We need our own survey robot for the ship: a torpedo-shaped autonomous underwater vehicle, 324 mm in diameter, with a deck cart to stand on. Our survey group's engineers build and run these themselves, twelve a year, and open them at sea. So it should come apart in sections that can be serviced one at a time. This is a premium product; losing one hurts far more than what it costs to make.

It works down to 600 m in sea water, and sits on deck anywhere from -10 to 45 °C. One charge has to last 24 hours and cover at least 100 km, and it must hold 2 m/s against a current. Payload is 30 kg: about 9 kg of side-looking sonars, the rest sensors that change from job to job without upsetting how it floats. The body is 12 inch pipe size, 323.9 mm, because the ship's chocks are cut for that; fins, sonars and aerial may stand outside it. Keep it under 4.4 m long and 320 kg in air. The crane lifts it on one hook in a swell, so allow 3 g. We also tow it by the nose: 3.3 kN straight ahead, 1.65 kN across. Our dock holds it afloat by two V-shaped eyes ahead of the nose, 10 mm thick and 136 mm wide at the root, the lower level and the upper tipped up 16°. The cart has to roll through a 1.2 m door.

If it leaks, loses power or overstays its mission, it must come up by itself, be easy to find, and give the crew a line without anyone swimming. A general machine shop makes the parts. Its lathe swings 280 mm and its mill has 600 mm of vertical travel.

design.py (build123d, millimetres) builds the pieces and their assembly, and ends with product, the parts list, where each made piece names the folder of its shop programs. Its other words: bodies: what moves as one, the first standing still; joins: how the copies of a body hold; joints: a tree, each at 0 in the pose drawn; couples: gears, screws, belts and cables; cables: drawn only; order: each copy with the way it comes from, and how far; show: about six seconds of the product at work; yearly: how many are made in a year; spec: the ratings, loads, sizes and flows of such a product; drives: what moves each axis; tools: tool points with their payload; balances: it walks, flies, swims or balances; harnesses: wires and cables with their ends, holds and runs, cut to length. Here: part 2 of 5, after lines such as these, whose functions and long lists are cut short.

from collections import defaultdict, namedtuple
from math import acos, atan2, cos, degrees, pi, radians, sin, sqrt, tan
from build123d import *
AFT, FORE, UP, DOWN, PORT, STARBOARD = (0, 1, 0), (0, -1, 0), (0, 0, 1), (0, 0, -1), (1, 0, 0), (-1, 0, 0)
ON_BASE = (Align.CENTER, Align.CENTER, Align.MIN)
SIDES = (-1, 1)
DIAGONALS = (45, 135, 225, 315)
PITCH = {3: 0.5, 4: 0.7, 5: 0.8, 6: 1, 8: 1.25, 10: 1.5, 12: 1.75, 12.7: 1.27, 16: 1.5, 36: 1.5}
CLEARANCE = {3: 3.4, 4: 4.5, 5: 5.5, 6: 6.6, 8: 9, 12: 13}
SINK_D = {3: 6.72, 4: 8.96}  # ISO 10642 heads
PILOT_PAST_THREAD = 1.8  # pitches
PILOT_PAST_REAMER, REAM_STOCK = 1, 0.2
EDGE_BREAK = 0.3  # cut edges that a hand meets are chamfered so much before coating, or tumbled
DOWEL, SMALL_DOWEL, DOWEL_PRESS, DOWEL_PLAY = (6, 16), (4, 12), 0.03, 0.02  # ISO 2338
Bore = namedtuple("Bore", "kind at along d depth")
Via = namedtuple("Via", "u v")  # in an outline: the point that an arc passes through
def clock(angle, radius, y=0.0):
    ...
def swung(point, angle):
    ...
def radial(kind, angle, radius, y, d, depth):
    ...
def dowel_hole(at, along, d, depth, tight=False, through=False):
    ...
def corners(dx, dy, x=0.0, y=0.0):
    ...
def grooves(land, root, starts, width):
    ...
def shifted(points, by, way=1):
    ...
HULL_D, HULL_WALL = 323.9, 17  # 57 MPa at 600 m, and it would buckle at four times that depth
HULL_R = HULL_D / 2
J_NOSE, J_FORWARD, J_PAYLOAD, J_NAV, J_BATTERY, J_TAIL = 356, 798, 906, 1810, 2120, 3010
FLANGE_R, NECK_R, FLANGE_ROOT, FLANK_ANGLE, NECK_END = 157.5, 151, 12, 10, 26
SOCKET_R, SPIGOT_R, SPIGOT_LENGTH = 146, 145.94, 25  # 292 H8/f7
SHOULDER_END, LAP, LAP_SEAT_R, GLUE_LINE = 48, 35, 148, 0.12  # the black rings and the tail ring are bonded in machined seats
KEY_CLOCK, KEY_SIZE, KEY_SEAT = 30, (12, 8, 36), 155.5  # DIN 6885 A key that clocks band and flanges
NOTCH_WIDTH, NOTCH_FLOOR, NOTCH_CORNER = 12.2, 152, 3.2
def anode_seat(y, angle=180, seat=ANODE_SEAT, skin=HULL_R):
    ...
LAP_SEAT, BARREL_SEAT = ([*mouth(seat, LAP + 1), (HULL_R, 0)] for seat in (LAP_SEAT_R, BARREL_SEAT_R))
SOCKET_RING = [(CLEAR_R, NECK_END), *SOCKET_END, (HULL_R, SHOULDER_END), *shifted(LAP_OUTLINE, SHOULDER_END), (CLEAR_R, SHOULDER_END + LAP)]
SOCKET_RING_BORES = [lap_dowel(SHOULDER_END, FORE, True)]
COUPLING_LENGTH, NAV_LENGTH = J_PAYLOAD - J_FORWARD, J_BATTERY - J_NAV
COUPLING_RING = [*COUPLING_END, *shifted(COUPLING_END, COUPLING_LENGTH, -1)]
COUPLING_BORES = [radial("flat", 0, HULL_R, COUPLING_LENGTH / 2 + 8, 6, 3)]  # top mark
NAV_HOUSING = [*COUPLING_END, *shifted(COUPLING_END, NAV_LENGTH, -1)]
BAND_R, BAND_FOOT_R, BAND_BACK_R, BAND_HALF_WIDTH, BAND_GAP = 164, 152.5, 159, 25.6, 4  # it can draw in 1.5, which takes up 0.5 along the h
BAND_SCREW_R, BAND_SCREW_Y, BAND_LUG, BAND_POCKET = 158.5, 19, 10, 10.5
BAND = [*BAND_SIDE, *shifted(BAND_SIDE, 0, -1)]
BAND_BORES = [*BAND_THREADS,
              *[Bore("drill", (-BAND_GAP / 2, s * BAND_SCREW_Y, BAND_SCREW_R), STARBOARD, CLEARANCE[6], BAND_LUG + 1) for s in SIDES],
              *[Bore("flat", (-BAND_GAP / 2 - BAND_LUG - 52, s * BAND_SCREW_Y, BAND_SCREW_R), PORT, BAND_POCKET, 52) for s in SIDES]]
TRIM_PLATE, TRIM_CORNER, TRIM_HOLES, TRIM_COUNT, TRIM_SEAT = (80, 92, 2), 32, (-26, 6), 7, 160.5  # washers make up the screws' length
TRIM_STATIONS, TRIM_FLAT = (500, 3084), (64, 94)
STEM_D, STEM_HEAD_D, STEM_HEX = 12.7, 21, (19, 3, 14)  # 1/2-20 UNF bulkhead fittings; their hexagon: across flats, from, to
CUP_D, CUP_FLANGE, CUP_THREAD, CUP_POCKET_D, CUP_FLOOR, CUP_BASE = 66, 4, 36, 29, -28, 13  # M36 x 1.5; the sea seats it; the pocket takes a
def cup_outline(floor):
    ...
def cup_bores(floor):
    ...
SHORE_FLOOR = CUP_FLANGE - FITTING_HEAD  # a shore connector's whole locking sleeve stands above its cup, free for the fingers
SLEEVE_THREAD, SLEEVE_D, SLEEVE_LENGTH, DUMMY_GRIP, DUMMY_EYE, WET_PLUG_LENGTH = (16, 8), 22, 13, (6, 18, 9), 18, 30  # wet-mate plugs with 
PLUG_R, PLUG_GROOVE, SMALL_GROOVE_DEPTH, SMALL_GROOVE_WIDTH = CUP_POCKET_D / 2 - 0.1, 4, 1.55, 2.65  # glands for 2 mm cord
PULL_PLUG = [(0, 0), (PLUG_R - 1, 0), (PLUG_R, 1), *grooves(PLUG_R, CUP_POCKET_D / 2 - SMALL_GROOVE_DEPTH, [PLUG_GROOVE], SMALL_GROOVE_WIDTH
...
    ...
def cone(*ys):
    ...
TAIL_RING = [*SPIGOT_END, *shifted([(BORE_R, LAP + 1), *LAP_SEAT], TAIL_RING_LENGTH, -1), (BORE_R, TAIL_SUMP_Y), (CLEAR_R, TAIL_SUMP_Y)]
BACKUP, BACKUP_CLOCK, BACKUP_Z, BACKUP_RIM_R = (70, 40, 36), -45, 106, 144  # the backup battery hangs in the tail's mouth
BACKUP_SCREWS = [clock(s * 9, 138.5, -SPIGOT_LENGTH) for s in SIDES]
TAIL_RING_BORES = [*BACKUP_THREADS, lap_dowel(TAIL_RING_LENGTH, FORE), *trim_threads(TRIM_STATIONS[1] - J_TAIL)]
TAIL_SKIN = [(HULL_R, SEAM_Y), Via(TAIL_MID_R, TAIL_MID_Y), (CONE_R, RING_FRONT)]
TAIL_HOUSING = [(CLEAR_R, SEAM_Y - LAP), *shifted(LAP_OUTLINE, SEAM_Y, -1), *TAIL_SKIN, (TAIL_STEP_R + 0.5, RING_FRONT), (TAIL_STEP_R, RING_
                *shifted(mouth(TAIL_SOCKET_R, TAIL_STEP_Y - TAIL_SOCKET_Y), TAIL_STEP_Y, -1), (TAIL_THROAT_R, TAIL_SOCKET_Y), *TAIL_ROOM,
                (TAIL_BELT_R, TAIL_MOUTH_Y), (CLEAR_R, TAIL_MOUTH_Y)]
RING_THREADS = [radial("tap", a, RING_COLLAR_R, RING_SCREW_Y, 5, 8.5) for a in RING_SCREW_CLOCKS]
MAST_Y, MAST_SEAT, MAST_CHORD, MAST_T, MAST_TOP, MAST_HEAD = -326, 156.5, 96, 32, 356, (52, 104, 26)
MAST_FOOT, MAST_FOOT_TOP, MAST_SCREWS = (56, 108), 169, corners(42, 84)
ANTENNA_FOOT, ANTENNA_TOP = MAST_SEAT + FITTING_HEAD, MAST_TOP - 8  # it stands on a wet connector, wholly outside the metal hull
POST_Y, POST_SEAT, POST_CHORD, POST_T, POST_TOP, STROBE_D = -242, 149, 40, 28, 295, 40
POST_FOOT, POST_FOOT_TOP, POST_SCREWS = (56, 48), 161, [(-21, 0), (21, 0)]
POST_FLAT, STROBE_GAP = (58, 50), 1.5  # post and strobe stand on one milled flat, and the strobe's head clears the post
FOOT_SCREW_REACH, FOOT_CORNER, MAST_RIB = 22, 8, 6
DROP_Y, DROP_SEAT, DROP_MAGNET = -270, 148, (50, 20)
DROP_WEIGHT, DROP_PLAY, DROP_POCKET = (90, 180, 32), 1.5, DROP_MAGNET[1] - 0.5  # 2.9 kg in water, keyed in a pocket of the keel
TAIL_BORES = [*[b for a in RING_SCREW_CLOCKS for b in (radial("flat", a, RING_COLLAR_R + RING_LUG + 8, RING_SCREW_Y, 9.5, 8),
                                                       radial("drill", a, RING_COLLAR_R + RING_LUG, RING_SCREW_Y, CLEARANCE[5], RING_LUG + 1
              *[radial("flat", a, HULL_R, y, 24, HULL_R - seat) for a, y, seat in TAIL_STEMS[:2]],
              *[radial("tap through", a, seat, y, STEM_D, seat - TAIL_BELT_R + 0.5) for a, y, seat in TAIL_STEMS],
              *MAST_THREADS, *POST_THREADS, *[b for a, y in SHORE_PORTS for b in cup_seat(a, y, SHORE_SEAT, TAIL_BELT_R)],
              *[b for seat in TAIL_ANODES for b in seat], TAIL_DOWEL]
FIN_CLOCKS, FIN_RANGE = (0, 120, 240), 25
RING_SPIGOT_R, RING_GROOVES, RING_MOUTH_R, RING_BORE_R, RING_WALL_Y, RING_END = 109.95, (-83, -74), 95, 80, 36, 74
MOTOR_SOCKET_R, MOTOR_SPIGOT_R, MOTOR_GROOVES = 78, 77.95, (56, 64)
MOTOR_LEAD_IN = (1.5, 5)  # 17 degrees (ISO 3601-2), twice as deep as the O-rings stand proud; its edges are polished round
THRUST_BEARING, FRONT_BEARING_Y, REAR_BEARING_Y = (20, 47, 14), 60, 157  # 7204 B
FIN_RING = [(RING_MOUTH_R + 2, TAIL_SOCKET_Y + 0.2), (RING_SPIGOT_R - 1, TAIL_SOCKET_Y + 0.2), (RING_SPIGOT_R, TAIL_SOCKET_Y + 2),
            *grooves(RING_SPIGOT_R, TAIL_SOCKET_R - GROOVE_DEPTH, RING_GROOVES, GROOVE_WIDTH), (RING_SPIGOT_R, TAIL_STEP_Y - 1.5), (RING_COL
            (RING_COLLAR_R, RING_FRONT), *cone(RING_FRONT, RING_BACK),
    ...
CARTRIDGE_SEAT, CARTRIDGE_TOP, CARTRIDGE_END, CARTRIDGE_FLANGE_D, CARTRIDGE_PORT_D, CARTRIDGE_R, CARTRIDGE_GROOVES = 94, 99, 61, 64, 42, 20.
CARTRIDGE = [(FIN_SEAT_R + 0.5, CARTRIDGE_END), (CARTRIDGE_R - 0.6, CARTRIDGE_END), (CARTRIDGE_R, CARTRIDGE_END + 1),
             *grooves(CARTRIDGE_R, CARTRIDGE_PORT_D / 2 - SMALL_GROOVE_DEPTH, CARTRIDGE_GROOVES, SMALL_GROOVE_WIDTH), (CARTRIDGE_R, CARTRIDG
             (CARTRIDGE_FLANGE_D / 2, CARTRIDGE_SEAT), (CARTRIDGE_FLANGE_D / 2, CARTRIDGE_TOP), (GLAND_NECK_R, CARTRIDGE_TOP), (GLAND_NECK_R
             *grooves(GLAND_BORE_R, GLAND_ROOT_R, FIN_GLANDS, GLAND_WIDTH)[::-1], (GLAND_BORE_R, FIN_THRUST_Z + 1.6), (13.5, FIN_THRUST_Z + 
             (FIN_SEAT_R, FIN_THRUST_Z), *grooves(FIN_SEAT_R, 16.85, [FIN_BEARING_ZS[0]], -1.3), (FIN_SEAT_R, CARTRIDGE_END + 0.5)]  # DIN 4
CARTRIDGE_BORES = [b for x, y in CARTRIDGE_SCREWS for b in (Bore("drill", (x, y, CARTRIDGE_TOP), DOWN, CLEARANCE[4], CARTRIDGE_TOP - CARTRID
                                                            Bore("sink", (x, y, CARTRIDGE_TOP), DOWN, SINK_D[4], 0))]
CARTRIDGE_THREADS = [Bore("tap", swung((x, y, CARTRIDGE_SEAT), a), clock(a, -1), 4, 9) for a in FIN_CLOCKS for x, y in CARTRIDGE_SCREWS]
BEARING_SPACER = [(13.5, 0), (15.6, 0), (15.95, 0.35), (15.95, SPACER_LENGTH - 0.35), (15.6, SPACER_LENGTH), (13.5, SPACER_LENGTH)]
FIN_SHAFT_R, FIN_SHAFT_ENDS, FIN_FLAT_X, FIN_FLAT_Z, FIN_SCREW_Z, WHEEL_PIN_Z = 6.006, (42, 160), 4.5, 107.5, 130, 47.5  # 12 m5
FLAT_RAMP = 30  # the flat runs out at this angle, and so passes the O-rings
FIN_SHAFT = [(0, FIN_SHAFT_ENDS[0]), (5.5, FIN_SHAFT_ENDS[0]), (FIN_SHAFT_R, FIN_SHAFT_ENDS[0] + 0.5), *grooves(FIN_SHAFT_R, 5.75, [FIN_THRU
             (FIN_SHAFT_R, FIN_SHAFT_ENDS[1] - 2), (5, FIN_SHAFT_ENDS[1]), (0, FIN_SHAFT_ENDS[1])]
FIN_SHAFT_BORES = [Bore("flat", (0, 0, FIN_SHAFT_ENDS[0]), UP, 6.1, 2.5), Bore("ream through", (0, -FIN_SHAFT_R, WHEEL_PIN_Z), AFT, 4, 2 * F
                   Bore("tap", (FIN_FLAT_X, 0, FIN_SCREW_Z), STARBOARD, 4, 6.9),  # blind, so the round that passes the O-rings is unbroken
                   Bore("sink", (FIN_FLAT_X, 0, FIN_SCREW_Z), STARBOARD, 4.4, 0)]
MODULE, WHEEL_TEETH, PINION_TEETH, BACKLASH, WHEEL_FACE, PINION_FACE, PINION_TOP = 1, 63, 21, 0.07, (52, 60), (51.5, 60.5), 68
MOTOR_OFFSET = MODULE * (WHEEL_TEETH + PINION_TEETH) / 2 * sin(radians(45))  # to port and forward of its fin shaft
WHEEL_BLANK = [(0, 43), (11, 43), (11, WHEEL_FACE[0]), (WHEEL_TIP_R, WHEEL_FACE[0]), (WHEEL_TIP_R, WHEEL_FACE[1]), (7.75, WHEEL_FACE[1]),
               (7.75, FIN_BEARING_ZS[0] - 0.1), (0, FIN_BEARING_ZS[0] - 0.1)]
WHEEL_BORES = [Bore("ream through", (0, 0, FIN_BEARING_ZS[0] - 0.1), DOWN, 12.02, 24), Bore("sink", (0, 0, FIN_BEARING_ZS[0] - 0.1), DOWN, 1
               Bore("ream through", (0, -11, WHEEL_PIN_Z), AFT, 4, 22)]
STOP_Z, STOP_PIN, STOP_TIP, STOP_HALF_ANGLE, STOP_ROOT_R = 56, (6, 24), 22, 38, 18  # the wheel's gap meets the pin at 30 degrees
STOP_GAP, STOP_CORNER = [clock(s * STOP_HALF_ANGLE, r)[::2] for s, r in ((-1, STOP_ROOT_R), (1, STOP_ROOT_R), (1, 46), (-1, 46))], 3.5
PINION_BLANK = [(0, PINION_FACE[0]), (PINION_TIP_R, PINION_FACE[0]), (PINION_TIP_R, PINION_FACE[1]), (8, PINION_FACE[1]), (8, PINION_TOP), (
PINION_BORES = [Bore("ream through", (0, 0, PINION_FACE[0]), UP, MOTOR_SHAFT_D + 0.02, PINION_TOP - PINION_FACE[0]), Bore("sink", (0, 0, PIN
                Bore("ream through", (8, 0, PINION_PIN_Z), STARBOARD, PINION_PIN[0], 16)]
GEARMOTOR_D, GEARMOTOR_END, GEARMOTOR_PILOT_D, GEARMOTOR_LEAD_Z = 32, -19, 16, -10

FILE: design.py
MOUNT_Z, MOUNT_T, MOUNT_R, MOUNT_SINK, CORE_T, CORE_R = 42.5, 8, 18, 1.5, 8, 94.95
MOUNT_REACH = -RING_FRONT - MOTOR_OFFSET + MOUNT_SINK
GEARMOTOR_THREADS = [Bore("tap", (x, y, MOUNT_Z), DOWN, 3, 6) for x, y in ((13, 0), (0, 13), (-13, 0), (0, -13))]
MOUNT_THREADS = [Bore("tap", (s * 10, -MOUNT_REACH, MOUNT_Z + MOUNT_T / 2), AFT, 4, 11) for s in SIDES]
MOUNT_DOWEL = dowel_hole((0, -MOUNT_REACH, MOUNT_Z + MOUNT_T / 2), AFT, SMALL_DOWEL[0], 4)  # dowels, not screws, set the gears' centres
MOUNT_BORES = [*MOUNT_THREADS, MOUNT_DOWEL, Bore("ream through", (0, 0, MOUNT_Z + MOUNT_T), DOWN, GEARMOTOR_PILOT_D, MOUNT_T),
               *[b for t in GEARMOTOR_THREADS for b in (Bore("drill", (*t.at[:2], MOUNT_Z + MOUNT_T), DOWN, CLEARANCE[3], MOUNT_T),
                                                        Bore("sink", (*t.at[:2], MOUNT_Z + MOUNT_T), DOWN, SINK_D[3], 0))]]
POST_STEM_D, POST_FLATS, POST_HEAD, ENCODER = 24, 60, 24, (26, 20, 11)
STEM_THREADS = [Bore("tap", (s * 6.5, RING_FRONT - MOUNT_SINK, 0), AFT, 4, 8) for s in SIDES]
ENCODER_HOLES = [(-9, -6), (9, 6)]
ENCODER_THREADS = [Bore("tap", swung((x, y, POST_FLATS / 2), a), clock(a, -1), 3, 7) for a in FIN_CLOCKS for x, y in ENCODER_HOLES]
CORE_FRONT = RING_FRONT - CORE_T
CORE_THREADS = [Bore("tap", clock(a + 40, 87.5, RING_FRONT), AFT, 4, 10) for a in FIN_CLOCKS]
CORE_DOWEL = dowel_hole(clock(90, 87.5, RING_FRONT), AFT, SMALL_DOWEL[0], SMALL_DOWEL[1] - CORE_T)
PILLAR_R, PILLAR_LENGTH, TAIL_BOARD_D, TAIL_BOARD_HOLE_D, TAIL_BOARD_T = 72, 100, 160, 26, 2.4
PILLAR_THREADS = [Bore("tap through", clock(a, PILLAR_R, RING_FRONT), FORE, 4, CORE_T) for a in FIN_CLOCKS]
SERVO_DRIVE = (64, 52, 16)
DRIVE_THREADS = [Bore("tap through", (x, RING_FRONT, z), FORE, 3, CORE_T) for x, z in corners(56, 44)]
CORE_WINDOW, CORE_LEAD_HOLE = (63, 66, 30), (102, 49, 18)  # clock from each fin, radius, diameter
CORE_BORES = [*PILLAR_THREADS, *DRIVE_THREADS, *[Bore("drill", b.at, FORE, CLEARANCE[4], CORE_T) for b in (*CORE_THREADS, *STEM_THREADS)],
              *[Bore("sink", (b.at[0], CORE_FRONT, 0), AFT, SINK_D[4], 0) for b in STEM_THREADS],
              *[Bore("drill", swung((MOTOR_OFFSET + b.at[0], RING_FRONT, b.at[2]), a), FORE, CLEARANCE[4], CORE_T) for a in FIN_CLOCKS for b in MOUNT_THREADS],
              *[dowel_hole(p, FORE, SMALL_DOWEL[0], CORE_T, True, True) for p in (CORE_DOWEL.at, *[swung((MOTOR_OFFSET, RING_FRONT, MOUNT_DOWEL.at[2]), a) for a in FIN_CLOCKS])]]
FIN_ROOT, FIN_TIP, FIN_GAP, FIN_THICKNESS, FIN_LUG = (70, -51, 110), (316, -8, 82), 3, 0.15, 6.7  # sections: z, leading and trailing edge

# ---------------------------------------------------------------- propulsion
STATOR_D, STATOR_BORE, STATOR_Y, STATOR_LENGTH, WINDING = 110, 72, 88, 40, 10
ROTOR_D, ROTOR_BORE, MOTOR_WALL_Y = 70.6, 50, 142
COLLAR_R, GUARD_R, GUARD_BACK = 14, 14.3, 146  # with the rear bearing out, this web round the shaft keeps the magnets off the stator
STATOR_BACK, STATOR_SEAT_R = STATOR_Y + STATOR_LENGTH, (STATOR_D - 0.09) / 2  # shrunk in at 130 C; still tight at 70 C
LEAD_CLOCK, LEAD_R = 192, 45
MOTOR_THREADS = [Bore("tap", clock(a + b, 67, RING_END + 0.2), AFT, 5, 14) for a in FIN_CLOCKS for b in (38, 94)]
SEAL_SOCKET_R, SEAL_SPIGOT_R, SEAL_FRONT, SEAL_GROOVES, SEAL_LUG = 32, 31.96, 147, (151, 157), 15
SEAL_THREADS = [Bore("tap", clock(a, 40, CONE_BACK), FORE, 5, 12) for a in DIAGONALS]
MOTOR_HOUSING = [(MOTOR_SOCKET_R + MOTOR_LEAD_IN[0], RING_BACK), *cone(RING_BACK, CONE_BACK), (SEAL_SOCKET_R + 1, CONE_BACK), (SEAL_SOCKET_R, CONE_BACK - 2), (SEAL_SOCKET_R, GUARD_BACK),
                 (GUARD_R, GUARD_BACK), (GUARD_R, MOTOR_WALL_Y), (53, MOTOR_WALL_Y), (53, STATOR_BACK), (STATOR_SEAT_R, STATOR_BACK), (STATOR_SEAT_R, RING_END + 1.2), (STATOR_D / 2 + 1, RING_END + 0.2),
                 (MOTOR_SOCKET_R, RING_END + 0.2), (MOTOR_SOCKET_R, RING_BACK + MOTOR_LEAD_IN[1])]
RING_ANODE = anode_seat(0, 180, 99.5, 115)
FIN_RING_BORES = [*RING_THREADS, *CORE_THREADS, CORE_DOWEL, *CARTRIDGE_THREADS, *RING_ANODE,
                  *[b for a in FIN_CLOCKS for b in (radial("flat", a, 115, 0, CARTRIDGE_FLANGE_D + 1, 115 - CARTRIDGE_SEAT),
                                                    radial("flat", a, CARTRIDGE_SEAT, 0, CARTRIDGE_PORT_D, 17), radial("sink", a, CARTRIDGE_SEAT, 0, CARTRIDGE_PORT_D + 2, 0),
                                                    dowel_hole(clock(a, STOP_Z, RING_WALL_Y), AFT, STOP_PIN[0], STOP_TIP + STOP_PIN[1] - RING_WALL_Y, True))],
                  *[Bore("drill", (b.at[0], RING_END, b.at[2]), FORE, CLEARANCE[5], RING_END - RING_WALL_Y) for b in MOTOR_THREADS],
                  Bore("drill", clock(LEAD_CLOCK, LEAD_R, RING_END), FORE, 22, RING_END - RING_WALL_Y)]
INNER_SEAL, INNER_SEAL_Y, OUTER_SEAL, OUTER_SEAL_Y, TIP_PILOT_R, TIP_PILOT, PRELOAD_GAP = (20, 30, 7), 177, (20, 35, 7), 201, 21, 3, 1.5
SEAL_BACKING_R, BACKING_T = 10.25, 4  # each seal is backed to within 0.3 of the shaft, the outer one by a ring
SEAL_PRESS = 0.08  # by which a seal's steel case is larger than its seat
BACKING_Y = OUTER_SEAL_Y - BACKING_T
BACKING_RING = [(SEAL_BACKING_R, 0), (17.1, 0), (17.45, 0.35), (17.45, BACKING_T), (SEAL_BACKING_R, BACKING_T)]
PRELOAD_Y, RETAINER_Y = REAR_BEARING_Y + THRUST_BEARING[2], REAR_BEARING_Y - 0.3
SEAL_HOUSING = [(24, SEAL_FRONT), (SEAL_SPIGOT_R - 0.8, SEAL_FRONT), (SEAL_SPIGOT_R, SEAL_FRONT + 1.5),
                *grooves(SEAL_SPIGOT_R, SEAL_SOCKET_R - SMALL_GROOVE_DEPTH, SEAL_GROOVES, SMALL_GROOVE_WIDTH), (SEAL_SPIGOT_R, CONE_BACK), *cone(CONE_BACK, SEAL_BACK),
                (TIP_PILOT_R - 0.1, SEAL_BACK), (TIP_PILOT_R - 0.1, SEAL_BACK + TIP_PILOT - 0.5), (TIP_PILOT_R - 0.6, SEAL_BACK + TIP_PILOT),
                (18, SEAL_BACK + TIP_PILOT), (OUTER_SEAL[1] / 2, SEAL_BACK + TIP_PILOT - 1), (OUTER_SEAL[1] / 2, BACKING_Y), (15.5, BACKING_Y),
                (INNER_SEAL[1] / 2, BACKING_Y - 1), (INNER_SEAL[1] / 2, INNER_SEAL_Y), (SEAL_BACKING_R, INNER_SEAL_Y), (SEAL_BACKING_R, PRELOAD_Y + PRELOAD_GAP),
                (THRUST_BEARING[1] / 2, PRELOAD_Y + PRELOAD_GAP), *grooves(THRUST_BEARING[1] / 2, 24.75, [RETAINER_Y], -1.85),  # DIN 472 groove
                (THRUST_BEARING[1] / 2, SEAL_FRONT + 0.5)]
OIL_SEAT = 43.5
OIL_THREAD = radial("tap through", 0, OIL_SEAT, 192, 6, OIL_SEAT - 14)
TIP_THREADS, TIP_LUG = [Bore("tap", (s * 26, SEAL_BACK, 0), FORE, 4, 10) for s in SIDES], 17
SEAL_BORES = [*TIP_THREADS, radial("flat", 0, 55, OIL_THREAD.at[1], 12, 55 - OIL_SEAT), OIL_THREAD,
              *[b for t in SEAL_THREADS for b in (Bore("flat", (t.at[0], SEAL_BACK, t.at[2]), FORE, 10, SEAL_BACK - CONE_BACK - SEAL_LUG),
                                                  Bore("drill", (t.at[0], CONE_BACK + SEAL_LUG, t.at[2]), FORE, CLEARANCE[5], SEAL_LUG))]]
TAIL_TIP = [(TIP_PILOT_R, SEAL_BACK), *cone(SEAL_BACK, TIP_BACK), (12, TIP_BACK), (12, SEAL_BACK + TIP_PILOT + 0.5), (TIP_PILOT_R, SEAL_BACK + TIP_PILOT + 0.5)]
TIP_BORES = [b for t in TIP_THREADS for b in (Bore("flat", (t.at[0], TIP_BACK, 0), FORE, 8, TIP_BACK - SEAL_BACK - TIP_LUG),
                                              Bore("drill", (t.at[0], SEAL_BACK + TIP_LUG, 0), FORE, CLEARANCE[4], TIP_LUG))]
HUB_FRONT, HUB_BACK, SHAFT_END, SPINNER_END, COLLAR_Y = 269, 305, 326, 352, 132
ROTOR_SEAT_D, PROPELLER_SEAT_D, SHAFT_RELIEF = 25, 16, 4
THRUST_WASHER = (17, 30, 3)  # ISO 7089, let into the hub; the spinner nut stops on the shaft's shoulder, not on the nylon
ROTOR_KEY, ROTOR_KEY_Y, ROTOR_KEY_FLOOR, ROTOR_KEYWAY = (8, 7, 32), 108, 8.5, 15.8  # DIN 6885 A
PROPELLER_KEY, PROPELLER_KEY_Y, PROPELLER_KEY_FLOOR, PROPELLER_KEYWAY = (5, 5, 25), 287, 5, 10.4  # DIN 6885 A
HUB_NOSE = FRONT_BEARING_Y + THRUST_BEARING[2]
TIGHT_R, SLIDING_R = 10.004, 9.993  # 20 k5 in the front bearing, 20 g6 in the sprung rear one
LAND_R, LAND_Y, LAND_CHROME = 9.95, PRELOAD_Y + 2, 30  # the seals' land, ground under size: 30 um of chrome bring it to 20 h9, which the rear bearing passes
DRIVE_SHAFT = [(0, FRONT_BEARING_Y), (9.5, FRONT_BEARING_Y), (TIGHT_R, FRONT_BEARING_Y + 0.5), (TIGHT_R, HUB_NOSE + 1), (12, HUB_NOSE + 1), (12.49, HUB_NOSE + 1.5),
               (12.49, COLLAR_Y), (COLLAR_R, COLLAR_Y), (COLLAR_R, REAR_BEARING_Y - 0.5), (COLLAR_R - 0.5, REAR_BEARING_Y),
               (SLIDING_R, REAR_BEARING_Y), (SLIDING_R, LAND_Y), (LAND_R, LAND_Y), (LAND_R, HUB_FRONT - 1), (9.6, HUB_FRONT), (7.98, HUB_FRONT),
               (7.98, HUB_BACK - 0.4), (7.6, HUB_BACK), (4.7, HUB_BACK), (4.7, HUB_BACK + SHAFT_RELIEF), (6, HUB_BACK + SHAFT_RELIEF), (6, SHAFT_END - 1.2), (4.8, SHAFT_END), (0, SHAFT_END)]
ROTOR_HUB = [(ROTOR_SEAT_D / 2, HUB_NOSE), (15, HUB_NOSE), (15, HUB_NOSE + 3), (24, HUB_NOSE + 3), (24.97, HUB_NOSE + 4), (24.97, STATOR_BACK), (29, STATOR_BACK),
             (29, COLLAR_Y), (ROTOR_SEAT_D / 2 + 0.5, COLLAR_Y), (ROTOR_SEAT_D / 2, COLLAR_Y - 0.5)]
PROPELLER_CLOCK, PROPELLER_PITCH, HUB_BACK_R = -24, 280, 25  # about 115 N for 4.2 N m at 800 rpm and 2.5 m/s; 1.5 m/s at 480 rpm
BLADE = [(18, 34, 14), (40, 46, 13), (65, 52, 10.5), (90, 48, 8), (112, 36, 6), (130, 16, 2.5)]  # radius, chord, thickness
SPINNER = [(0, HUB_BACK), (HUB_BACK_R, HUB_BACK), (HUB_BACK_R, HUB_BACK + 8), Via(19, 334), (5, SPINNER_END), (0, SPINNER_END)]
SPINNER_LOCK_Y = HUB_BACK + 7
SPINNER_BORES = [Bore("tap", (0, HUB_BACK, 0), AFT, 12, 24), *[radial("drill", s * 90, HUB_BACK_R, SPINNER_LOCK_Y, 5, 6) for s in SIDES],  # for a pin spanner
                 radial("drill", 0, HUB_BACK_R, SPINNER_LOCK_Y, CLEARANCE[4], 10), radial("tap through", 0, HUB_BACK_R - 10, SPINNER_LOCK_Y, 4, 10)]

# ---------------------------------------------------------------- deck cart (z from the hull's axis)
PIPE_D, PIPE_WALL = 42.4, 4  # 1 1/4 inch pipe
CART_HALF_WIDTH, CART_ENDS, CART_INNER_BARS, TOP_RAIL_Z, LOW_RAIL_Z, CASTOR_TOP_Z = 325, (1270, 2880), (1860, 2290), -245, -530, -675
FITTING_D, FITTING_REACH, FITTING_PLAY, PIPE_STOP, FITTING_SCREW = 54, 62, 0.4, 28, 46
CASTOR_PLATE, CASTOR_HOLES, FOOT_T, FOOT_HEIGHT = (115, 100, 6), corners(88, 72), 8, 70
WHEEL_D, WHEEL_WIDTH, RIM_D, CASTOR_TRAIL, CASTOR_SWIVELS = 216, 70, 116, 60, (90, 0)
RAIL_LENGTH = CART_ENDS[1] - CART_ENDS[0] - 2 * PIPE_STOP
CROSS_LENGTH = 2 * (CART_HALF_WIDTH - PIPE_STOP)
LEG_LENGTH = TOP_RAIL_Z - PIPE_STOP - CASTOR_TOP_Z - FOOT_T
CRADLE_STATIONS, CRADLE_T, CRADLE_HALF_WIDTH, CRADLE_TOE, CRADLE_FOOT, U_BOLT_X, U_BOLT_R = (*CART_ENDS, CART_INNER_BARS[1]), 70, 115, 155, 16, 140, 25.2
CRADLE_TOP = -120  # it holds the hull to 42 degrees each side
CRADLE_BASE = TOP_RAIL_Z + PIPE_D / 2
CRADLE_BORES = [Bore("drill", (x, y, CRADLE_BASE), UP, CLEARANCE[8], CRADLE_FOOT) for x, y in corners(2 * U_BOLT_X, 2 * U_BOLT_R)]
LASHINGS = ((1440, 1560, 100), (2410, 2330, 70))  # station over the hull and at the rail; the ratchet's distance from the hull
LASHING_D, LASHING_WRAP = 8, 60


# ================================================================ features that pieces share
def outline(points, plane=Plane.XY):
    """A closed sketch of lines, and of arcs through the Via points."""
    with BuildSketch(plane) as sketch:
        with BuildLine():
            loop = [*points, points[0]]
            for k in range(len(points)):
                if isinstance(loop[k], Via):
                    ThreePointArc(loop[k - 1], tuple(loop[k]), loop[k + 1])
                elif not isinstance(loop[k + 1], Via):
                    Line(loop[k], loop[k + 1])
        make_face()
    return sketch.sketch


def turn_y(points, mode=Mode.ADD):
    revolve(outline(points, Plane((0, 0, 0), x_dir=DOWN, z_dir=PORT)), Axis.Y, mode=mode)


def turn_z(points, mode=Mode.ADD):
    revolve(outline(points, Plane.XZ), Axis.Z, mode=mode)


def station(y):
    """The sketch plane across the hull at y, with x to port and z up; it extrudes forward."""
    return Plane.XZ.offset(-y)


def rod(at, along, d, length, mode=Mode.ADD):
    with Locations(Plane(at, z_dir=along)):
        Cylinder(d / 2, length, align=ON_BASE, mode=mode)


def block(at, size, mode=Mode.ADD):
    with Locations(at):
        Box(*size, align=ON_BASE, mode=mode)


def tap_drill(d):
    return round((d - PITCH[d]) * 20) / 20


def drill(bores):
    for b in bores:
        if b.kind == "sink":
            with Locations(Plane(b.at, z_dir=b.along)):
                Cone(b.d / 2, b.d / 4, b.d / 4, align=ON_BASE, mode=Mode.SUBTRACT)
            continue
        rod(b.at, b.along, b.d, b.depth, Mode.SUBTRACT)
        if b.kind == "tap":
            rod(b.at, b.along, tap_drill(b.d), b.depth + PILOT_PAST_THREAD * PITCH[b.d], Mode.SUBTRACT)
        if b.kind == "ream":
            rod(b.at, b.along, b.d, b.depth + PILOT_PAST_REAMER, Mode.SUBTRACT)


def key_notches(*flanges):
    """Notches for the band's key in each flange, given by the y of its middle."""
    for y in flanges:
        with BuildSketch(station(y)) as notches:
            with PolarLocations(NOTCH_FLOOR + 6, 2, 90 - KEY_CLOCK, 2 * KEY_CLOCK, endpoint=True):
                RectangleRounded(12, NOTCH_WIDTH, NOTCH_CORNER)
        extrude(notches.sketch, FLANGE_ROOT / 2, both=True, mode=Mode.SUBTRACT)


def trim_flat(y):
    block((0, y, -HULL_R - 1), (*TRIM_FLAT, HULL_R + 1 - TRIM_SEAT), Mode.SUBTRACT)


def top_wedge(gap=0.0):
    """The section of the seat in the nose that cover and float lie in."""
    lean, inset = tan(radians(SEAM_CLOCK)), gap / cos(radians(SEAM_CLOCK))
    return [(s * (z * lean - inset), z) for s, z in ((-1, SEAT_FLOOR), (1, SEAT_FLOOR), (1, 180), (-1, 180))]


def foil(plane, chord, thickness, lead, trail=1.2):
    """A NACA four-digit section along the plane's x from lead, with a blunt trailing edge."""
    shares = [(1 - cos(pi * k / 10)) / 2 for k in range(11)]
    side = [(lead + chord * s, 5 * thickness * (0.2969 * sqrt(s) - 0.126 * s - 0.3516 * s ** 2 + 0.2843 * s ** 3 - 0.1036 * s ** 4) + s * trail / 2) for s in shares]
    with BuildSketch(plane) as sketch:
        with BuildLine():
            skin = Spline(*side[::-1], *[(u, -v) for u, v in side[1:]])
            Line(skin @ 1, skin @ 0)
        make_face()
    return sketch.sketch


def tooth_gaps(teeth, face):
    """Involute gaps, 20 degree pressure angle, with a tooth on +x."""
    pitch_r = MODULE * teeth / 2
    base_r, root_r, out_r = pitch_r * cos(radians(20)), pitch_r - 1.25 * MODULE, pitch_r + 1.1 * MODULE
    involute = lambda r: tan(acos(min(base_r / r, 1))) - acos(min(base_r / r, 1))
    half_gap = lambda r: pi / (2 * teeth) + BACKLASH / (2 * pitch_r) + involute(r) - involute(pitch_r)
    point = lambda r, s: (r * cos(half_gap(r)), s * r * sin(half_gap(r)))
    start_r = max(base_r, root_r + 0.3 * MODULE)
    side = lambda s: [(root_r, s * 0.7 * root_r * sin(half_gap(start_r))), point(start_r, s), Via(*point(pitch_r, s)), point(out_r, s)]
    gap = outline([*side(-1), *side(1)[::-1]])
    with BuildSketch(Plane.XY.offset(face[0])) as gaps:
        with PolarLocations(0, teeth, 180 / teeth):
            add(gap)
    extrude(gaps.sketch, face[1] - face[0], mode=Mode.SUBTRACT)


def tie_slots(places):
    """In a sketch: pairs of slots that leave a bridge for a cable tie."""
    with Locations(*[(x + s * (TIE_BRIDGE + TIE_SLOT[0]) / 2, y) for x, y in places for s in SIDES]):
        SlotOverall(TIE_SLOT[1], TIE_SLOT[0], rotation=90)


def pierce(z, holes, ties=()):
    """Cuts (x, y, d) holes and tie slots through a sheet that lies about z."""
    with BuildSketch(Plane.XY.offset(z)) as cuts:
        for x, y, d in holes:
            with Locations((x, y)):
                Circle(d / 2)
        if ties:
            tie_slots(ties)
    extrude(cuts.sketch, 8, both=True, mode=Mode.SUBTRACT)


def sized(places, d, x=0.0, y=0.0):
    return [(x + u, y + v, d) for u, v in places]


# ================================================================ nose
def make_nose_fairing():
    with BuildPart() as fairing:
        turn_y(NOSE_SKIN)
        extrude(outline(top_wedge(), station(NOSE_END)), NOSE_END, dir=FORE, mode=Mode.SUBTRACT)
        rod((0, NOSE_ROOM_START, 0), AFT, 2 * NOSE_ROOM_R, NOSE_END, Mode.SUBTRACT)
        rod((0, CAP_LENGTH, 0), AFT, 2 * LATCH_PLATE_R + 1, LATCH_PLATE_T, Mode.SUBTRACT)
        with BuildSketch(station(NOSE_END)) as passage:
            Circle(NOSE_BORE_R)
            with Locations((0, NOSE_BORE_FLAT + NOSE_BORE_R / 2)):
                Rectangle(2 * NOSE_BORE_R, NOSE_BORE_R, mode=Mode.SUBTRACT)
            fillet(passage.vertices().group_by(Axis.Y)[-1], NOSE_BORE_CORNER)
        extrude(amount=NOSE_END, mode=Mode.SUBTRACT)
        for side in SIDES:
            rod(clock(side * PROBE_CLOCK, PROBE_R), AFT, SCOOP_D, SCOOP_END, Mode.SUBTRACT)
        with BuildSketch(Plane((0, NOSE_DRAINS[0], SEAT_FLOOR))):
            RectangleRounded(*LINE_WELL[:2], LINE_WELL_CORNER)
        extrude(amount=-LINE_WELL[2], mode=Mode.SUBTRACT)
        block((0, 0, SEAT_FLOOR - LINE_GROOVE[1]), (LINE_GROOVE[0], 2 * NOSE_END, LINE_GROOVE[1]), Mode.SUBTRACT)  # the line leaves forward, the magnet's lead aft
        drill(NOSE_BORES)
    return fairing.part


def make_nose_cover():
    with BuildPart() as cover:
        extrude(outline(top_wedge(), station(NOSE_END)), NOSE_END - NOSE_SHOULDER - COVER_GAP, dir=FORE)
        rod((0, 0, 0), AFT, HULL_D, NOSE_END, Mode.INTERSECT)
        rod((0, 0, 0), AFT, 2 * NOSE_ROOM_R, NOSE_END, Mode.SUBTRACT)
        drill(COVER_BORES)
    return cover.part


def float_body(inset):
    """The float's shape, or the room so far inside its skin."""
    brow = [Via(p.u + inset, p.v - inset) if isinstance(p, Via) else (p[0] + inset, p[1] - inset) for p in FLOAT_BROW]
    with BuildPart() as body:
        turn_y([Via(p.u - inset, p.v) if isinstance(p, Via) else (max(p[0] - inset, 0), p[1]) for p in NOSE_SKIN])
        extrude(outline(top_wedge(FLOAT_GAP + inset), station(NOSE_SHOULDER - inset)), NOSE_SHOULDER, dir=FORE, mode=Mode.INTERSECT)
        extrude(outline([(0, 0), (brow[0][0], 0), *brow, (brow[-1][0], HULL_R), (0, HULL_R)], Plane.YZ), HULL_R, both=True, mode=Mode.SUBTRACT)
    return body.part


def make_nose_float():
    outside, room = float_body(0), float_body(FLOAT_SKIN)
    with BuildPart() as buoy:
        add(outside)
        add(room, mode=Mode.SUBTRACT)
    return buoy.part


def make_float_foam():
    room = float_body(FLOAT_SKIN)
    with BuildPart() as foam:
        add(room)
        rod((0, FLOAT_MAGNET_Y, SEAT_FLOOR), UP, FLOAT_MAGNET[0] + 1.5, FLOAT_SPIGOT + ARMATURE_T, Mode.SUBTRACT)
    return foam.part


def make_nose_cap():
    with BuildPart() as cap:
        turn_y(CAP)
        block((0, 0, CAP_TOP), (HULL_D, HULL_D, CAP_R), Mode.SUBTRACT)
        extrude(outline(CAP_MOUTH, station(CAP_FLOOR)), CAP_FLOOR, dir=FORE, mode=Mode.SUBTRACT)
        with BuildSketch(station(CAP_LENGTH)):
            with Locations((0, CAP_WINDOW[2])):
                RectangleRounded(*CAP_WINDOW[:2], CAP_WINDOW_CORNER)
            with Locations((0, CAP_TOP)):  # the recovery line's way out
                SlotOverall(2 * (CAP_TOP - SEAT_FLOOR + LINE_GROOVE[1]), LINE_GROOVE[0], rotation=90)
        extrude(amount=CAP_LENGTH, mode=Mode.SUBTRACT)
        for side in SIDES:
            rod(clock(side * PROBE_CLOCK, PROBE_R), AFT, SCOOP_D, SCOOP_END, Mode.SUBTRACT)
        rod((0, CAP_FLOOR, TOW_EYE_Z), AFT, TOW_EYE_ROOM, CAP_LENGTH, Mode.SUBTRACT)
        drill(CAP_BORES)
    return cap.part


def make_latch_plate():
    with BuildPart() as plate:
        rod((0, CAP_LENGTH, 0), AFT, 2 * LATCH_PLATE_R, LATCH_PLATE_T)
        drill(LATCH_PLATE_BORES)
    return plate.part


def make_latch_block():
    with BuildPart() as wedge:
        extrude(outline(BLOCK_SIDE, Plane.YZ), BLOCK_WIDTH / 2, both=True)
        drill([*FRAME_THREADS, *BLOCK_THREADS])
    return wedge.part


def make_latch_frame():
    # A light, closed eye for the latch of a dock, which holds the vehicle afloat; it is towed and hauled out by the tow eye
    half, back = FRAME_HALF_WIDTH, FRAME_BASE / 2
    slope = atan2(half, FRAME_REACH - back)
    with BuildPart() as frame:
        with BuildSketch() as plan:
            Polygon((half, back), (-half, back), (-half, -back), (0, -FRAME_REACH), (half, -back), align=None)
            fillet(plan.vertices().sort_by(Axis.Y)[0], 14)
            inner = half - FRAME_BAR / cos(slope)
            with BuildSketch(mode=Mode.SUBTRACT) as eye:
                Polygon((inner, -back), (-inner, -back), (0, FRAME_BAR / sin(slope) - FRAME_REACH), align=None)
                fillet(eye.vertices(), 4)
        extrude(amount=FRAME_T)
        drill(FRAME_BORES)
    return frame.part


def make_tie_rod():
    with BuildPart() as tie:
        turn_y(TIE_ROD)
        drill(ROD_BORES)
    return tie.part


def make_tow_tube():
    inner, outer = TOW_TUBE[0] / 2, TOW_TUBE[1] / 2
    with BuildPart() as tube:
        turn_y([(inner, 0), (outer, 0), (outer, ROD_LENGTH), (inner, ROD_LENGTH)])
        block((0, 0, -HULL_R), (TUBE_SLOT[0], 2 * TUBE_SLOT[1], HULL_D), Mode.SUBTRACT)  # clears the tow eye's screw, floods and drains
    return tube.part


def make_nose_weight():
    with BuildPart() as weight:
        with BuildSketch():
            RectangleRounded(*NOSE_WEIGHT[:2], 12)
        extrude(amount=NOSE_WEIGHT[2])
        drill(NOSE_WEIGHT_BORES)
    return weight.part


# ================================================================ pressure hull
def make_front_bulkhead():
    with BuildPart() as bulkhead:
        turn_y(BULKHEAD)
        key_notches(-FLANGE_ROOT / 2)
        drill(BULKHEAD_BORES)
    return bulkhead.part

def make_socket_ring():
    with BuildPart() as ring:
        turn_y(SOCKET_RING)
        key_notches(FLANGE_ROOT / 2)
        drill(SOCKET_RING_BORES)
    return ring.part


def make_coupling_ring():
    with BuildPart() as ring:
        turn_y(COUPLING_RING)
        key_notches(FLANGE_ROOT / 2, COUPLING_LENGTH - FLANGE_ROOT / 2)
        drill(COUPLING_BORES)
    return ring.part


def make_navigation_housing():
    with BuildPart() as housing:
        turn_y(NAV_HOUSING)
        with BuildSketch(station(LOG_Y)):
            Circle(SOCKET_R)
            with Locations((0, -NAV_KEEL)):
                Rectangle(HULL_D, HULL_D, align=(Align.CENTER, Align.MIN), mode=Mode.SUBTRACT)
        extrude(amount=NAV_KEEL_LENGTH / 2, both=True)
        key_notches(FLANGE_ROOT / 2, NAV_LENGTH - FLANGE_ROOT / 2)
        drill([*NAV_BORES, *NAV_ANODE])
    return housing.part


def tray_rails(tube, start, end):
    for side in SIDES:
        extrude(outline(rail_section(tube, side), station(start)), end - start, dir=AFT)


def hull_pipe(tube, end):
    """An extruded tube with its rails, machined alike at both ends."""
    end = [(HULL_R - tube.wall, end[0][1]), *end]
    turn_y([*shifted(end, -tube.length / 2), *shifted(end, tube.length / 2, -1)])
    tray_rails(tube, -tube.rails / 2, tube.rails / 2)
    drill(rail_threads(tube))


def make_forward_hull():
    with BuildPart() as hull:
        hull_pipe(FORWARD_TUBE, LAP_SEAT)
        with BuildSketch(Plane.XY.offset(PATCH_FLOOR)):
            with Locations((0, PATCH_Y)):
                RectangleRounded(PATCH_SIZE[0] + 2 * PATCH_RIM, PATCH_SIZE[1] + 2 * PATCH_RIM, PATCH_CORNER + PATCH_RIM)
        extrude(amount=HULL_WALL, mode=Mode.SUBTRACT)
        for side, y in corners(2, 2 * BRACKET_Y):
            block(Rot(0, side * ARRAY_CLOCK, 0) * Pos(0, y, BRACKET_SEAT), (BRACKET_SIZE[0], BRACKET_SIZE[1] + 1, HULL_WALL), Mode.SUBTRACT)
        trim_flat(TRIM_STATIONS[0] - FORWARD_MID)
        drill(FORWARD_BORES)
    return hull.part


def make_payload_hull():
    with BuildPart() as hull:
        turn_y(PAYLOAD_FORE)
        tray_rails(PAYLOAD_TUBE, -PAYLOAD_TUBE.rails / 2, PAYLOAD_SEAM + LAP)
        key_notches((FLANGE_ROOT - PAYLOAD_LENGTH) / 2)
        drill([*PAYLOAD_FORE_BORES, *rail_threads(PAYLOAD_TUBE, [-1])])
    return hull.part


def make_aft_payload_hull():
    with BuildPart() as hull:
        turn_y(PAYLOAD_AFT)
        tray_rails(PAYLOAD_TUBE, PAYLOAD_SEAM + LAP + 1, PAYLOAD_TUBE.rails / 2)
        key_notches((PAYLOAD_LENGTH - FLANGE_ROOT) / 2)
        drill([*PAYLOAD_AFT_BORES, *rail_threads(PAYLOAD_TUBE, [1])])
    return hull.part


def make_battery_hull():
    with BuildPart() as hull:
        hull_pipe(BATTERY_BARREL, BARREL_SEAT)
        drill(BARREL_BORES)
    return hull.part


def make_battery_end_ring():
    with BuildPart() as ring:
        turn_y(END_RING)
        key_notches(FLANGE_ROOT / 2)
        drill([END_RING_DOWEL])
    return ring.part


def make_frame_ring():
    with BuildPart() as ring:
        turn_y(FRAME_RING)
    return ring.part


def make_trim_plate():
    with BuildPart() as plate:
        with BuildSketch():
            RectangleRounded(*TRIM_PLATE[:2], TRIM_CORNER)
            with Locations(*[(0, y) for y in TRIM_HOLES]):
                Circle(CLEARANCE[5] / 2, mode=Mode.SUBTRACT)
        extrude(amount=TRIM_PLATE[2])
    return plate.part


def make_half_band():
    with BuildPart() as band:
        turn_y(BAND)
        split(bisect_by=Plane.YZ.offset(-BAND_GAP / 2), keep=Keep.BOTTOM)
        with BuildSketch(Plane(Rot(0, -KEY_CLOCK, 0) * Pos(0, 0, KEY_SEAT))):
            SlotOverall(KEY_SIZE[2] + 0.1, KEY_SIZE[0] + 0.1, rotation=90)
        extrude(amount=HULL_WALL, mode=Mode.SUBTRACT)
        with BuildSketch(Plane.XY.offset(BAND_SCREW_R)):
            with Locations(*[(-BAND_GAP / 2 - BAND_LUG - 25, s * BAND_SCREW_Y) for s in SIDES]):
                RectangleRounded(50, BAND_POCKET + 0.2, 3.2)
        extrude(amount=HULL_WALL, mode=Mode.SUBTRACT)
        drill(BAND_BORES)
    return band.part


def make_top_plate():
    with BuildPart() as plate:
        with BuildSketch():
            RectangleRounded(*PATCH_SIZE[:2], PATCH_CORNER)
        extrude(amount=PATCH_SIZE[2])
    return plate.part


def hull_cup(floor):
    with BuildPart() as cup:
        turn_z(cup_outline(floor))
        drill(cup_bores(floor))
    return cup.part


def make_port_cup():
    return hull_cup(CUP_FLOOR)


def make_shore_cup():
    return hull_cup(SHORE_FLOOR)


def make_pull_plug():
    with BuildPart() as plug:
        turn_z(PULL_PLUG)
        drill(PLUG_BORES)
    return plug.part


def make_array_bracket():
    with BuildPart() as bracket:
        with BuildSketch(Plane.XY.offset(BRACKET_SEAT)):
            RectangleRounded(*BRACKET_SIZE, 6)
        extrude(amount=SHORT_ARRAY[2] - BRACKET_SEAT)
        drill(BRACKET_BORES)
    return bracket.part


def make_lifting_bail():
    with BuildPart() as bail:
        with BuildSketch(Plane.YZ) as side:
            Polygon(*[(y - BAIL_EYE[0], z) for y, z in BAIL], align=None)
            fillet(side.vertices().sort_by(Axis.Y)[-1], 90)
            fillet([v for v in side.vertices() if v.Y < 230], 5)
            with Locations((0, BAIL_EYE[1])):
                RectangleRounded(*BAIL_EYE[2:], 26, mode=Mode.SUBTRACT)
        extrude(amount=BAIL_T / 2, both=True)
        drill(BAIL_BORES)
    return bail.part


def make_bail_strap():
    def ear(side):
        """From the outer skin round the ear's tip to the inner skin."""
        on_bend = lambda r, angle: (side * (EAR_BEND_X - r * sin(radians(angle))), EAR_BEND_Z - r * cos(radians(angle)))
        skin = lambda r, hoop: [clock(side * STRAP_RISE, hoop)[::2], on_bend(r, STRAP_RISE), Via(*on_bend(r, 45)), on_bend(r, 90), (side * (EAR_BEND_X - r), EAR_TOP)]
        return [*skin(STRAP_BEND_R, STRAP_R + STRAP_T), *skin(STRAP_BEND_R + STRAP_T, STRAP_R)[::-1]]

    with BuildPart() as strap:
        extrude(outline([*ear(1), Via(0, -STRAP_R), *ear(-1)[::-1], Via(0, -STRAP_R - STRAP_T)], station(0)), STRAP_WIDTH / 2, both=True)
        chamfer([e for e in strap.edges() if abs(e.center().Y) > 1], EDGE_BREAK)
        for y, z in EAR_HOLES:
            rod((-EAR_BEND_X, y, z), PORT, CLEARANCE[8], 2 * EAR_BEND_X, Mode.SUBTRACT)
    return strap.part


def ear_plate(foot, thickness):
    with BuildSketch(Plane.YZ) as side:
        with Locations((0, foot)):
            Rectangle(STRAP_WIDTH, EAR_TOP - foot, align=(Align.CENTER, Align.MIN))
        fillet(side.vertices().group_by(Axis.Y)[-1], 5)
    extrude(side.sketch, thickness)
    drill(EAR_BLOCK_BORES)


def make_ear_block():
    with BuildPart() as backing:
        ear_plate(EAR_BEND_Z - STRAP_BEND_R, EAR_BLOCK_T)
        fillet(backing.edges().group_by(Axis.Z)[0].sort_by(Axis.X)[0], STRAP_BEND_R)
    return backing.part


def make_ear_shim():
    with BuildPart() as shim:
        ear_plate(EAR_BEND_Z, SHIM_T)
    return shim.part


def make_strap_liner():
    with BuildPart() as liner:
        skin = lambda r: [clock(LINER_GAP / 2, r)[::2], Via(0, -r), clock(-LINER_GAP / 2, r)[::2]]
        extrude(outline([*skin(HULL_R), *skin(HULL_R + LINER_T)[::-1]], station(0)), LINER_WIDTH / 2, both=True)
    return liner.part


# ================================================================ chassis and boards
def tray_holes(units, node_y, weights):
    return [*[h for size, y in units.values() for h in sized(unit_feet(size, y), CLEARANCE[4])], *sized(NODE_HOLES, STANDOFF_D, 0, node_y),
            *[(0, y + v, CLEARANCE[6]) for y in weights for v in WEIGHT_HOLES]]


FORWARD_TRAY = (FORWARD_TUBE, tray_holes(FORWARD_UNITS, FORWARD_NODE_Y, ()), FORWARD_TIES)
PAYLOAD_TRAY = (PAYLOAD_TUBE, tray_holes(PAYLOAD_UNITS, PAYLOAD_NODE_Y, PAYLOAD_WEIGHTS), PAYLOAD_TIES)
BATTERY_TRAY = (BATTERY_TUBE, [(s * PACK_FOOT_X, y, CLEARANCE[5]) for s in SIDES for y in PACK_YS], [])


def flat_tray(tube, holes, ties):
    """A sheet that slides into the slots of its tube's rails."""
    with BuildPart() as tray:
        with BuildSketch(Plane.XY.offset(TRAY_FLOOR)):
            RectangleRounded(2 * tube.edge, tube.rails + 2 * TRAY_PROUD, 1.5)
            RectangleRounded(2 * (tube.edge - TRAY_TONGUE[0]), tube.rails + 2 * TRAY_TONGUE[1], 1.5)
        extrude(amount=-TRAY_T)
        pierce(TRAY_FLOOR, holes, ties)
    return tray.part


def make_forward_tray():
    return flat_tray(*FORWARD_TRAY)


def make_payload_tray():
    return flat_tray(*PAYLOAD_TRAY)


def make_battery_tray():
    return flat_tray(*BATTERY_TRAY)


def make_battery_deck():
    with BuildPart() as deck:
        with BuildSketch():
            with Locations((sum(DECK_X) / 2, 0)):
                RectangleRounded(DECK_X[1] - DECK_X[0], PACK_PITCH * PACK_COUNT, 5)
        extrude(amount=DECK_T)
        pierce(0, [*sized(DECK_SCREWS, CLEARANCE[5]), *sized(POWER_HOLES, STANDOFF_D, *POWER_AT), *sized(DECK_NODE_HOLES, STANDOFF_D, *DECK_NODE_AT),
                   *[h for at in COLLECTOR_AT for h in sized(COLLECTOR_HOLES, STANDOFF_D, *at)]])
    return deck.part


def make_navigation_plate():
    with BuildPart() as plate:
        with BuildSketch():
            RectangleRounded(*NAV_PLATE[:2], 8)
        extrude(amount=NAV_PLATE[2])
        pierce(0, [(0, 0, NAV_WINDOW_D), *sized(unit_feet(INERTIAL_UNIT, NAV_INERTIAL_Y), CLEARANCE[4]),
                   *sized(NODE_HOLES, STANDOFF_D, 0, NAV_NODE_Y)], NAV_TIES)
        with BuildSketch():
            with Locations(NAV_DOWELS[1]):
                SlotOverall(*NAV_SLOT)
        extrude(amount=NAV_PLATE[2], mode=Mode.SUBTRACT)
        drill(NAV_PLATE_BORES)
    return plate.part


def make_navigation_block():
    with BuildPart() as seat:
        block((0, NAV_BLOCK_Y, LOG_REBATE_Z), (*NAV_BLOCK, NAV_Z - LOG_REBATE_Z))
        fillet(seat.edges().filter_by(Axis.Z), 2)
        drill(NAV_BLOCK_BORES)
    return seat.part


def bare_board(size, holes):
    with BuildPart() as board:
        with BuildSketch():
            Rectangle(*size)
            with Locations(*holes):
                Circle(1.6, mode=Mode.SUBTRACT)
        extrude(amount=BOARD_T)
    return board.part


def make_section_board():
    return bare_board(NODE_BOARD, NODE_HOLES)


def make_collector_board():
    return bare_board(COLLECTOR_BOARD, COLLECTOR_HOLES)


def make_power_board():
    return bare_board(POWER_BOARD, POWER_HOLES)


TAIL_BOARD_HOLES = [clock(a, PILLAR_R)[::2] for a in FIN_CLOCKS]


def make_tail_board():
    with BuildPart() as board:
        with BuildSketch():
            Circle(TAIL_BOARD_D / 2)
            Circle(TAIL_BOARD_HOLE_D / 2, mode=Mode.SUBTRACT)
            with Locations(*TAIL_BOARD_HOLES):
                Circle(2.15, mode=Mode.SUBTRACT)
        extrude(amount=TAIL_BOARD_T)
    return board.part


# ================================================================ tail
def make_tail_ring():
    with BuildPart() as ring:
        turn_y(TAIL_RING)
        key_notches(FLANGE_ROOT / 2)
        trim_flat(TRIM_STATIONS[1] - J_TAIL)
        drill(TAIL_RING_BORES)
    return ring.part


def make_backup_bracket():
    with BuildPart() as bracket:
        with BuildSketch() as plan:
            with Locations((0, BACKUP_Z - BACKUP[1] / 2)):
                Rectangle(BACKUP[0], BACKUP_RIM_R, align=(Align.CENTER, Align.MIN))
            Circle(BACKUP_RIM_R, mode=Mode.INTERSECT)
            fillet(plan.vertices(), 5)
        extrude(amount=TRAY_T)
        pierce(0, sized([*unit_feet(BACKUP, BACKUP_Z), *[p[::2] for p in BACKUP_SCREWS]], CLEARANCE[4]))
    return bracket.part


def make_tail_housing():
    with BuildPart() as housing:
        turn_y(TAIL_HOUSING)
        with BuildSketch(Plane((0, DROP_Y, -DROP_SEAT))):
            SlotOverall(DROP_WEIGHT[1] + 2 * DROP_PLAY, DROP_WEIGHT[0] + 2 * DROP_PLAY, rotation=90)
        extrude(amount=-DROP_WEIGHT[2], mode=Mode.SUBTRACT)
        with BuildSketch(Plane((0, POST_Y, POST_SEAT))):
            RectangleRounded(*POST_FLAT, FOOT_CORNER)
        extrude(amount=HULL_WALL, mode=Mode.SUBTRACT)
        drill(TAIL_BORES)
    return housing.part


def screwed_foot(size, top, depth, screws):
    with BuildSketch(Plane.XY.offset(top)) as plan:
        RectangleRounded(*size, FOOT_CORNER)
        with Locations(*screws):
            Circle(CLEARANCE[4] / 2 + 0.1, mode=Mode.SUBTRACT)
    extrude(plan.sketch, -depth)


def make_mast():
    width, length, height = MAST_HEAD
    with BuildPart() as mast:
        screwed_foot(MAST_FOOT, MAST_FOOT_TOP, 20, MAST_SCREWS)
        turn_y(shifted([(0, SEAM_Y), *TAIL_SKIN, (0, RING_FRONT)], -MAST_Y), Mode.SUBTRACT)
        for z, across, along in ((MAST_FOOT_TOP, MAST_T, MAST_CHORD), (MAST_TOP - height - 20, MAST_T, MAST_CHORD), (MAST_TOP - height, width, length), (MAST_TOP, width, length)):
            with BuildSketch(Plane.XY.offset(z)):
                SlotOverall(along, across, rotation=90)
        loft(ruled=True)
        fillet(mast.edges().group_by(Axis.Z)[-1], 7)
        for side in SIDES:  # a rib up each edge
            rod((0, side * MAST_CHORD / 2, MAST_FOOT_TOP), UP, MAST_RIB, MAST_TOP - height - MAST_FOOT_TOP)
        rod((0, 0, 0), UP, SLEEVE_D + 1, ANTENNA_TOP + 2, Mode.SUBTRACT)
    return mast.part


def make_strobe_post():
    with BuildPart() as post:
        screwed_foot(POST_FOOT, POST_FOOT_TOP, POST_FOOT_TOP - POST_SEAT, POST_SCREWS)
        with BuildSketch(Plane.XY.offset(POST_FOOT_TOP)):
            SlotOverall(POST_CHORD, POST_T, rotation=90)
        extrude(amount=POST_TOP - POST_FOOT_TOP)
        rod((0, 0, 0), UP, STEM_HEAD_D + 1, POST_TOP, Mode.SUBTRACT)
    return post.part


def make_drop_weight():
    with BuildPart() as weight:
        with BuildSketch():
            SlotOverall(DROP_WEIGHT[1], DROP_WEIGHT[0], rotation=90)
        extrude(amount=-DROP_WEIGHT[2])
        rod((0, 0, 0), DOWN, DROP_MAGNET[0] + 2 * DROP_PLAY, DROP_POCKET, Mode.SUBTRACT)
    return weight.part


def make_fin_ring():
    with BuildPart() as ring:
        turn_y(FIN_RING)
        drill(FIN_RING_BORES)
    return ring.part


def make_fin_cartridge():
    with BuildPart() as cartridge:
        turn_z(CARTRIDGE)
        drill(CARTRIDGE_BORES)
    return cartridge.part


def make_bearing_spacer():
    with BuildPart() as spacer:
        turn_z(BEARING_SPACER)
    return spacer.part


def make_fin_shaft():
    with BuildPart() as shaft:
        turn_z(FIN_SHAFT)
        flat = [(FIN_FLAT_X, FIN_SHAFT_ENDS[1]), (FIN_FLAT_X, FIN_FLAT_Z), (FIN_FLAT_X + 2, FIN_FLAT_Z - 2 / tan(radians(FLAT_RAMP))), (FIN_FLAT_X + 2, FIN_SHAFT_ENDS[1])]
        extrude(outline(flat, Plane.XZ), FIN_SHAFT_R, both=True, mode=Mode.SUBTRACT)
        drill(FIN_SHAFT_BORES)
    return shaft.part


def make_fin_gear():
    gap = outline(STOP_GAP)
    with BuildPart() as gear:
        turn_z(WHEEL_BLANK)
        tooth_gaps(WHEEL_TEETH, WHEEL_FACE)
        with BuildSketch(Plane.XY.offset(WHEEL_FACE[0])) as stop:
            add(gap)
            fillet(stop.vertices().group_by(Axis.Y)[0], STOP_CORNER)
        extrude(amount=WHEEL_FACE[1] - WHEEL_FACE[0], dir=UP, mode=Mode.SUBTRACT)
        drill(WHEEL_BORES)
    return gear.part


def make_pinion():
    with BuildPart() as pinion:
        turn_z(PINION_BLANK)
        tooth_gaps(PINION_TEETH, PINION_FACE)
        drill(PINION_BORES)
    return pinion.part


def make_motor_mount():
    with BuildPart() as mount:
        plan = [(-MOUNT_R, -MOUNT_REACH), (MOUNT_R, -MOUNT_REACH), (MOUNT_R, 0), Via(0, MOUNT_R), (-MOUNT_R, 0)]
        extrude(outline(plan, Plane.XY.offset(MOUNT_Z)), MOUNT_T, dir=UP)
        drill(MOUNT_BORES)
    return mount.part


def make_core_plate():
    with BuildPart() as plate:
        rod((0, CORE_FRONT, 0), AFT, 2 * CORE_R, CORE_T)
        with BuildSketch(station(RING_FRONT)):
            Circle(POST_STEM_D / 2 + 0.05)
            with Locations(*[Rot(0, 0, -a) * Pos(MOTOR_OFFSET, MOUNT_Z + MOUNT_T / 2) for a in FIN_CLOCKS]):
                SlotCenterToCenter(2 * MOUNT_R, MOUNT_T + 0.1)
        extrude(amount=MOUNT_SINK, mode=Mode.SUBTRACT)
        for angle in FIN_CLOCKS:
            for offset, radius, d in (CORE_WINDOW, CORE_LEAD_HOLE):
                rod(clock(angle + offset, radius, CORE_FRONT), AFT, d, CORE_T, Mode.SUBTRACT)
        drill(CORE_BORES)
    return plate.part

def make_encoder_post():
    with BuildPart() as post:
        with BuildSketch(station(0)):
            RegularPolygon(POST_FLATS / 2, 6, major_radius=False)
        extrude(amount=POST_HEAD / 2, both=True)
        rod((0, 0, 0), FORE, POST_STEM_D, MOUNT_SINK - RING_FRONT)
        drill([*STEM_THREADS, *ENCODER_THREADS])
    return post.part


def make_fin():
    with BuildPart() as fin:
        loft([foil(Plane((0, 0, z), x_dir=AFT, z_dir=UP), back - front, FIN_THICKNESS * (back - front), front) for z, front, back in (FIN_ROOT, FIN_TIP)])
        split(bisect_by=Plane((0, 0, tail_r(0) + FIN_GAP), z_dir=(0, CONE_SLOPE, 1)))
        with BuildSketch():
            Circle(FIN_SHAFT_R + 0.1)
            with Locations((FIN_FLAT_X + FIN_SHAFT_R, 0)):
                Rectangle(2 * FIN_SHAFT_R, 2 * FIN_SHAFT_R, mode=Mode.SUBTRACT)
        extrude(amount=FIN_SHAFT_ENDS[1] + 0.5, mode=Mode.SUBTRACT)
        rod((0, 0, FIN_SCREW_Z), PORT, CLEARANCE[4], FIN_LUG, Mode.SUBTRACT)
        rod((FIN_LUG, 0, FIN_SCREW_Z), PORT, 8, FIN_LUG, Mode.SUBTRACT)
    return fin.part


def make_motor_housing():
    with BuildPart() as housing:
        turn_y(MOTOR_HOUSING)
        drill([*MOTOR_THREADS, *SEAL_THREADS])
    return housing.part


def make_seal_housing():
    with BuildPart() as housing:
        turn_y(SEAL_HOUSING)
        drill(SEAL_BORES)
    return housing.part


def make_backing_ring():
    with BuildPart() as ring:
        turn_z(BACKING_RING)
    return ring.part


def make_tail_cone():
    with BuildPart() as tip:
        turn_y(TAIL_TIP)
        drill(TIP_BORES)
    return tip.part
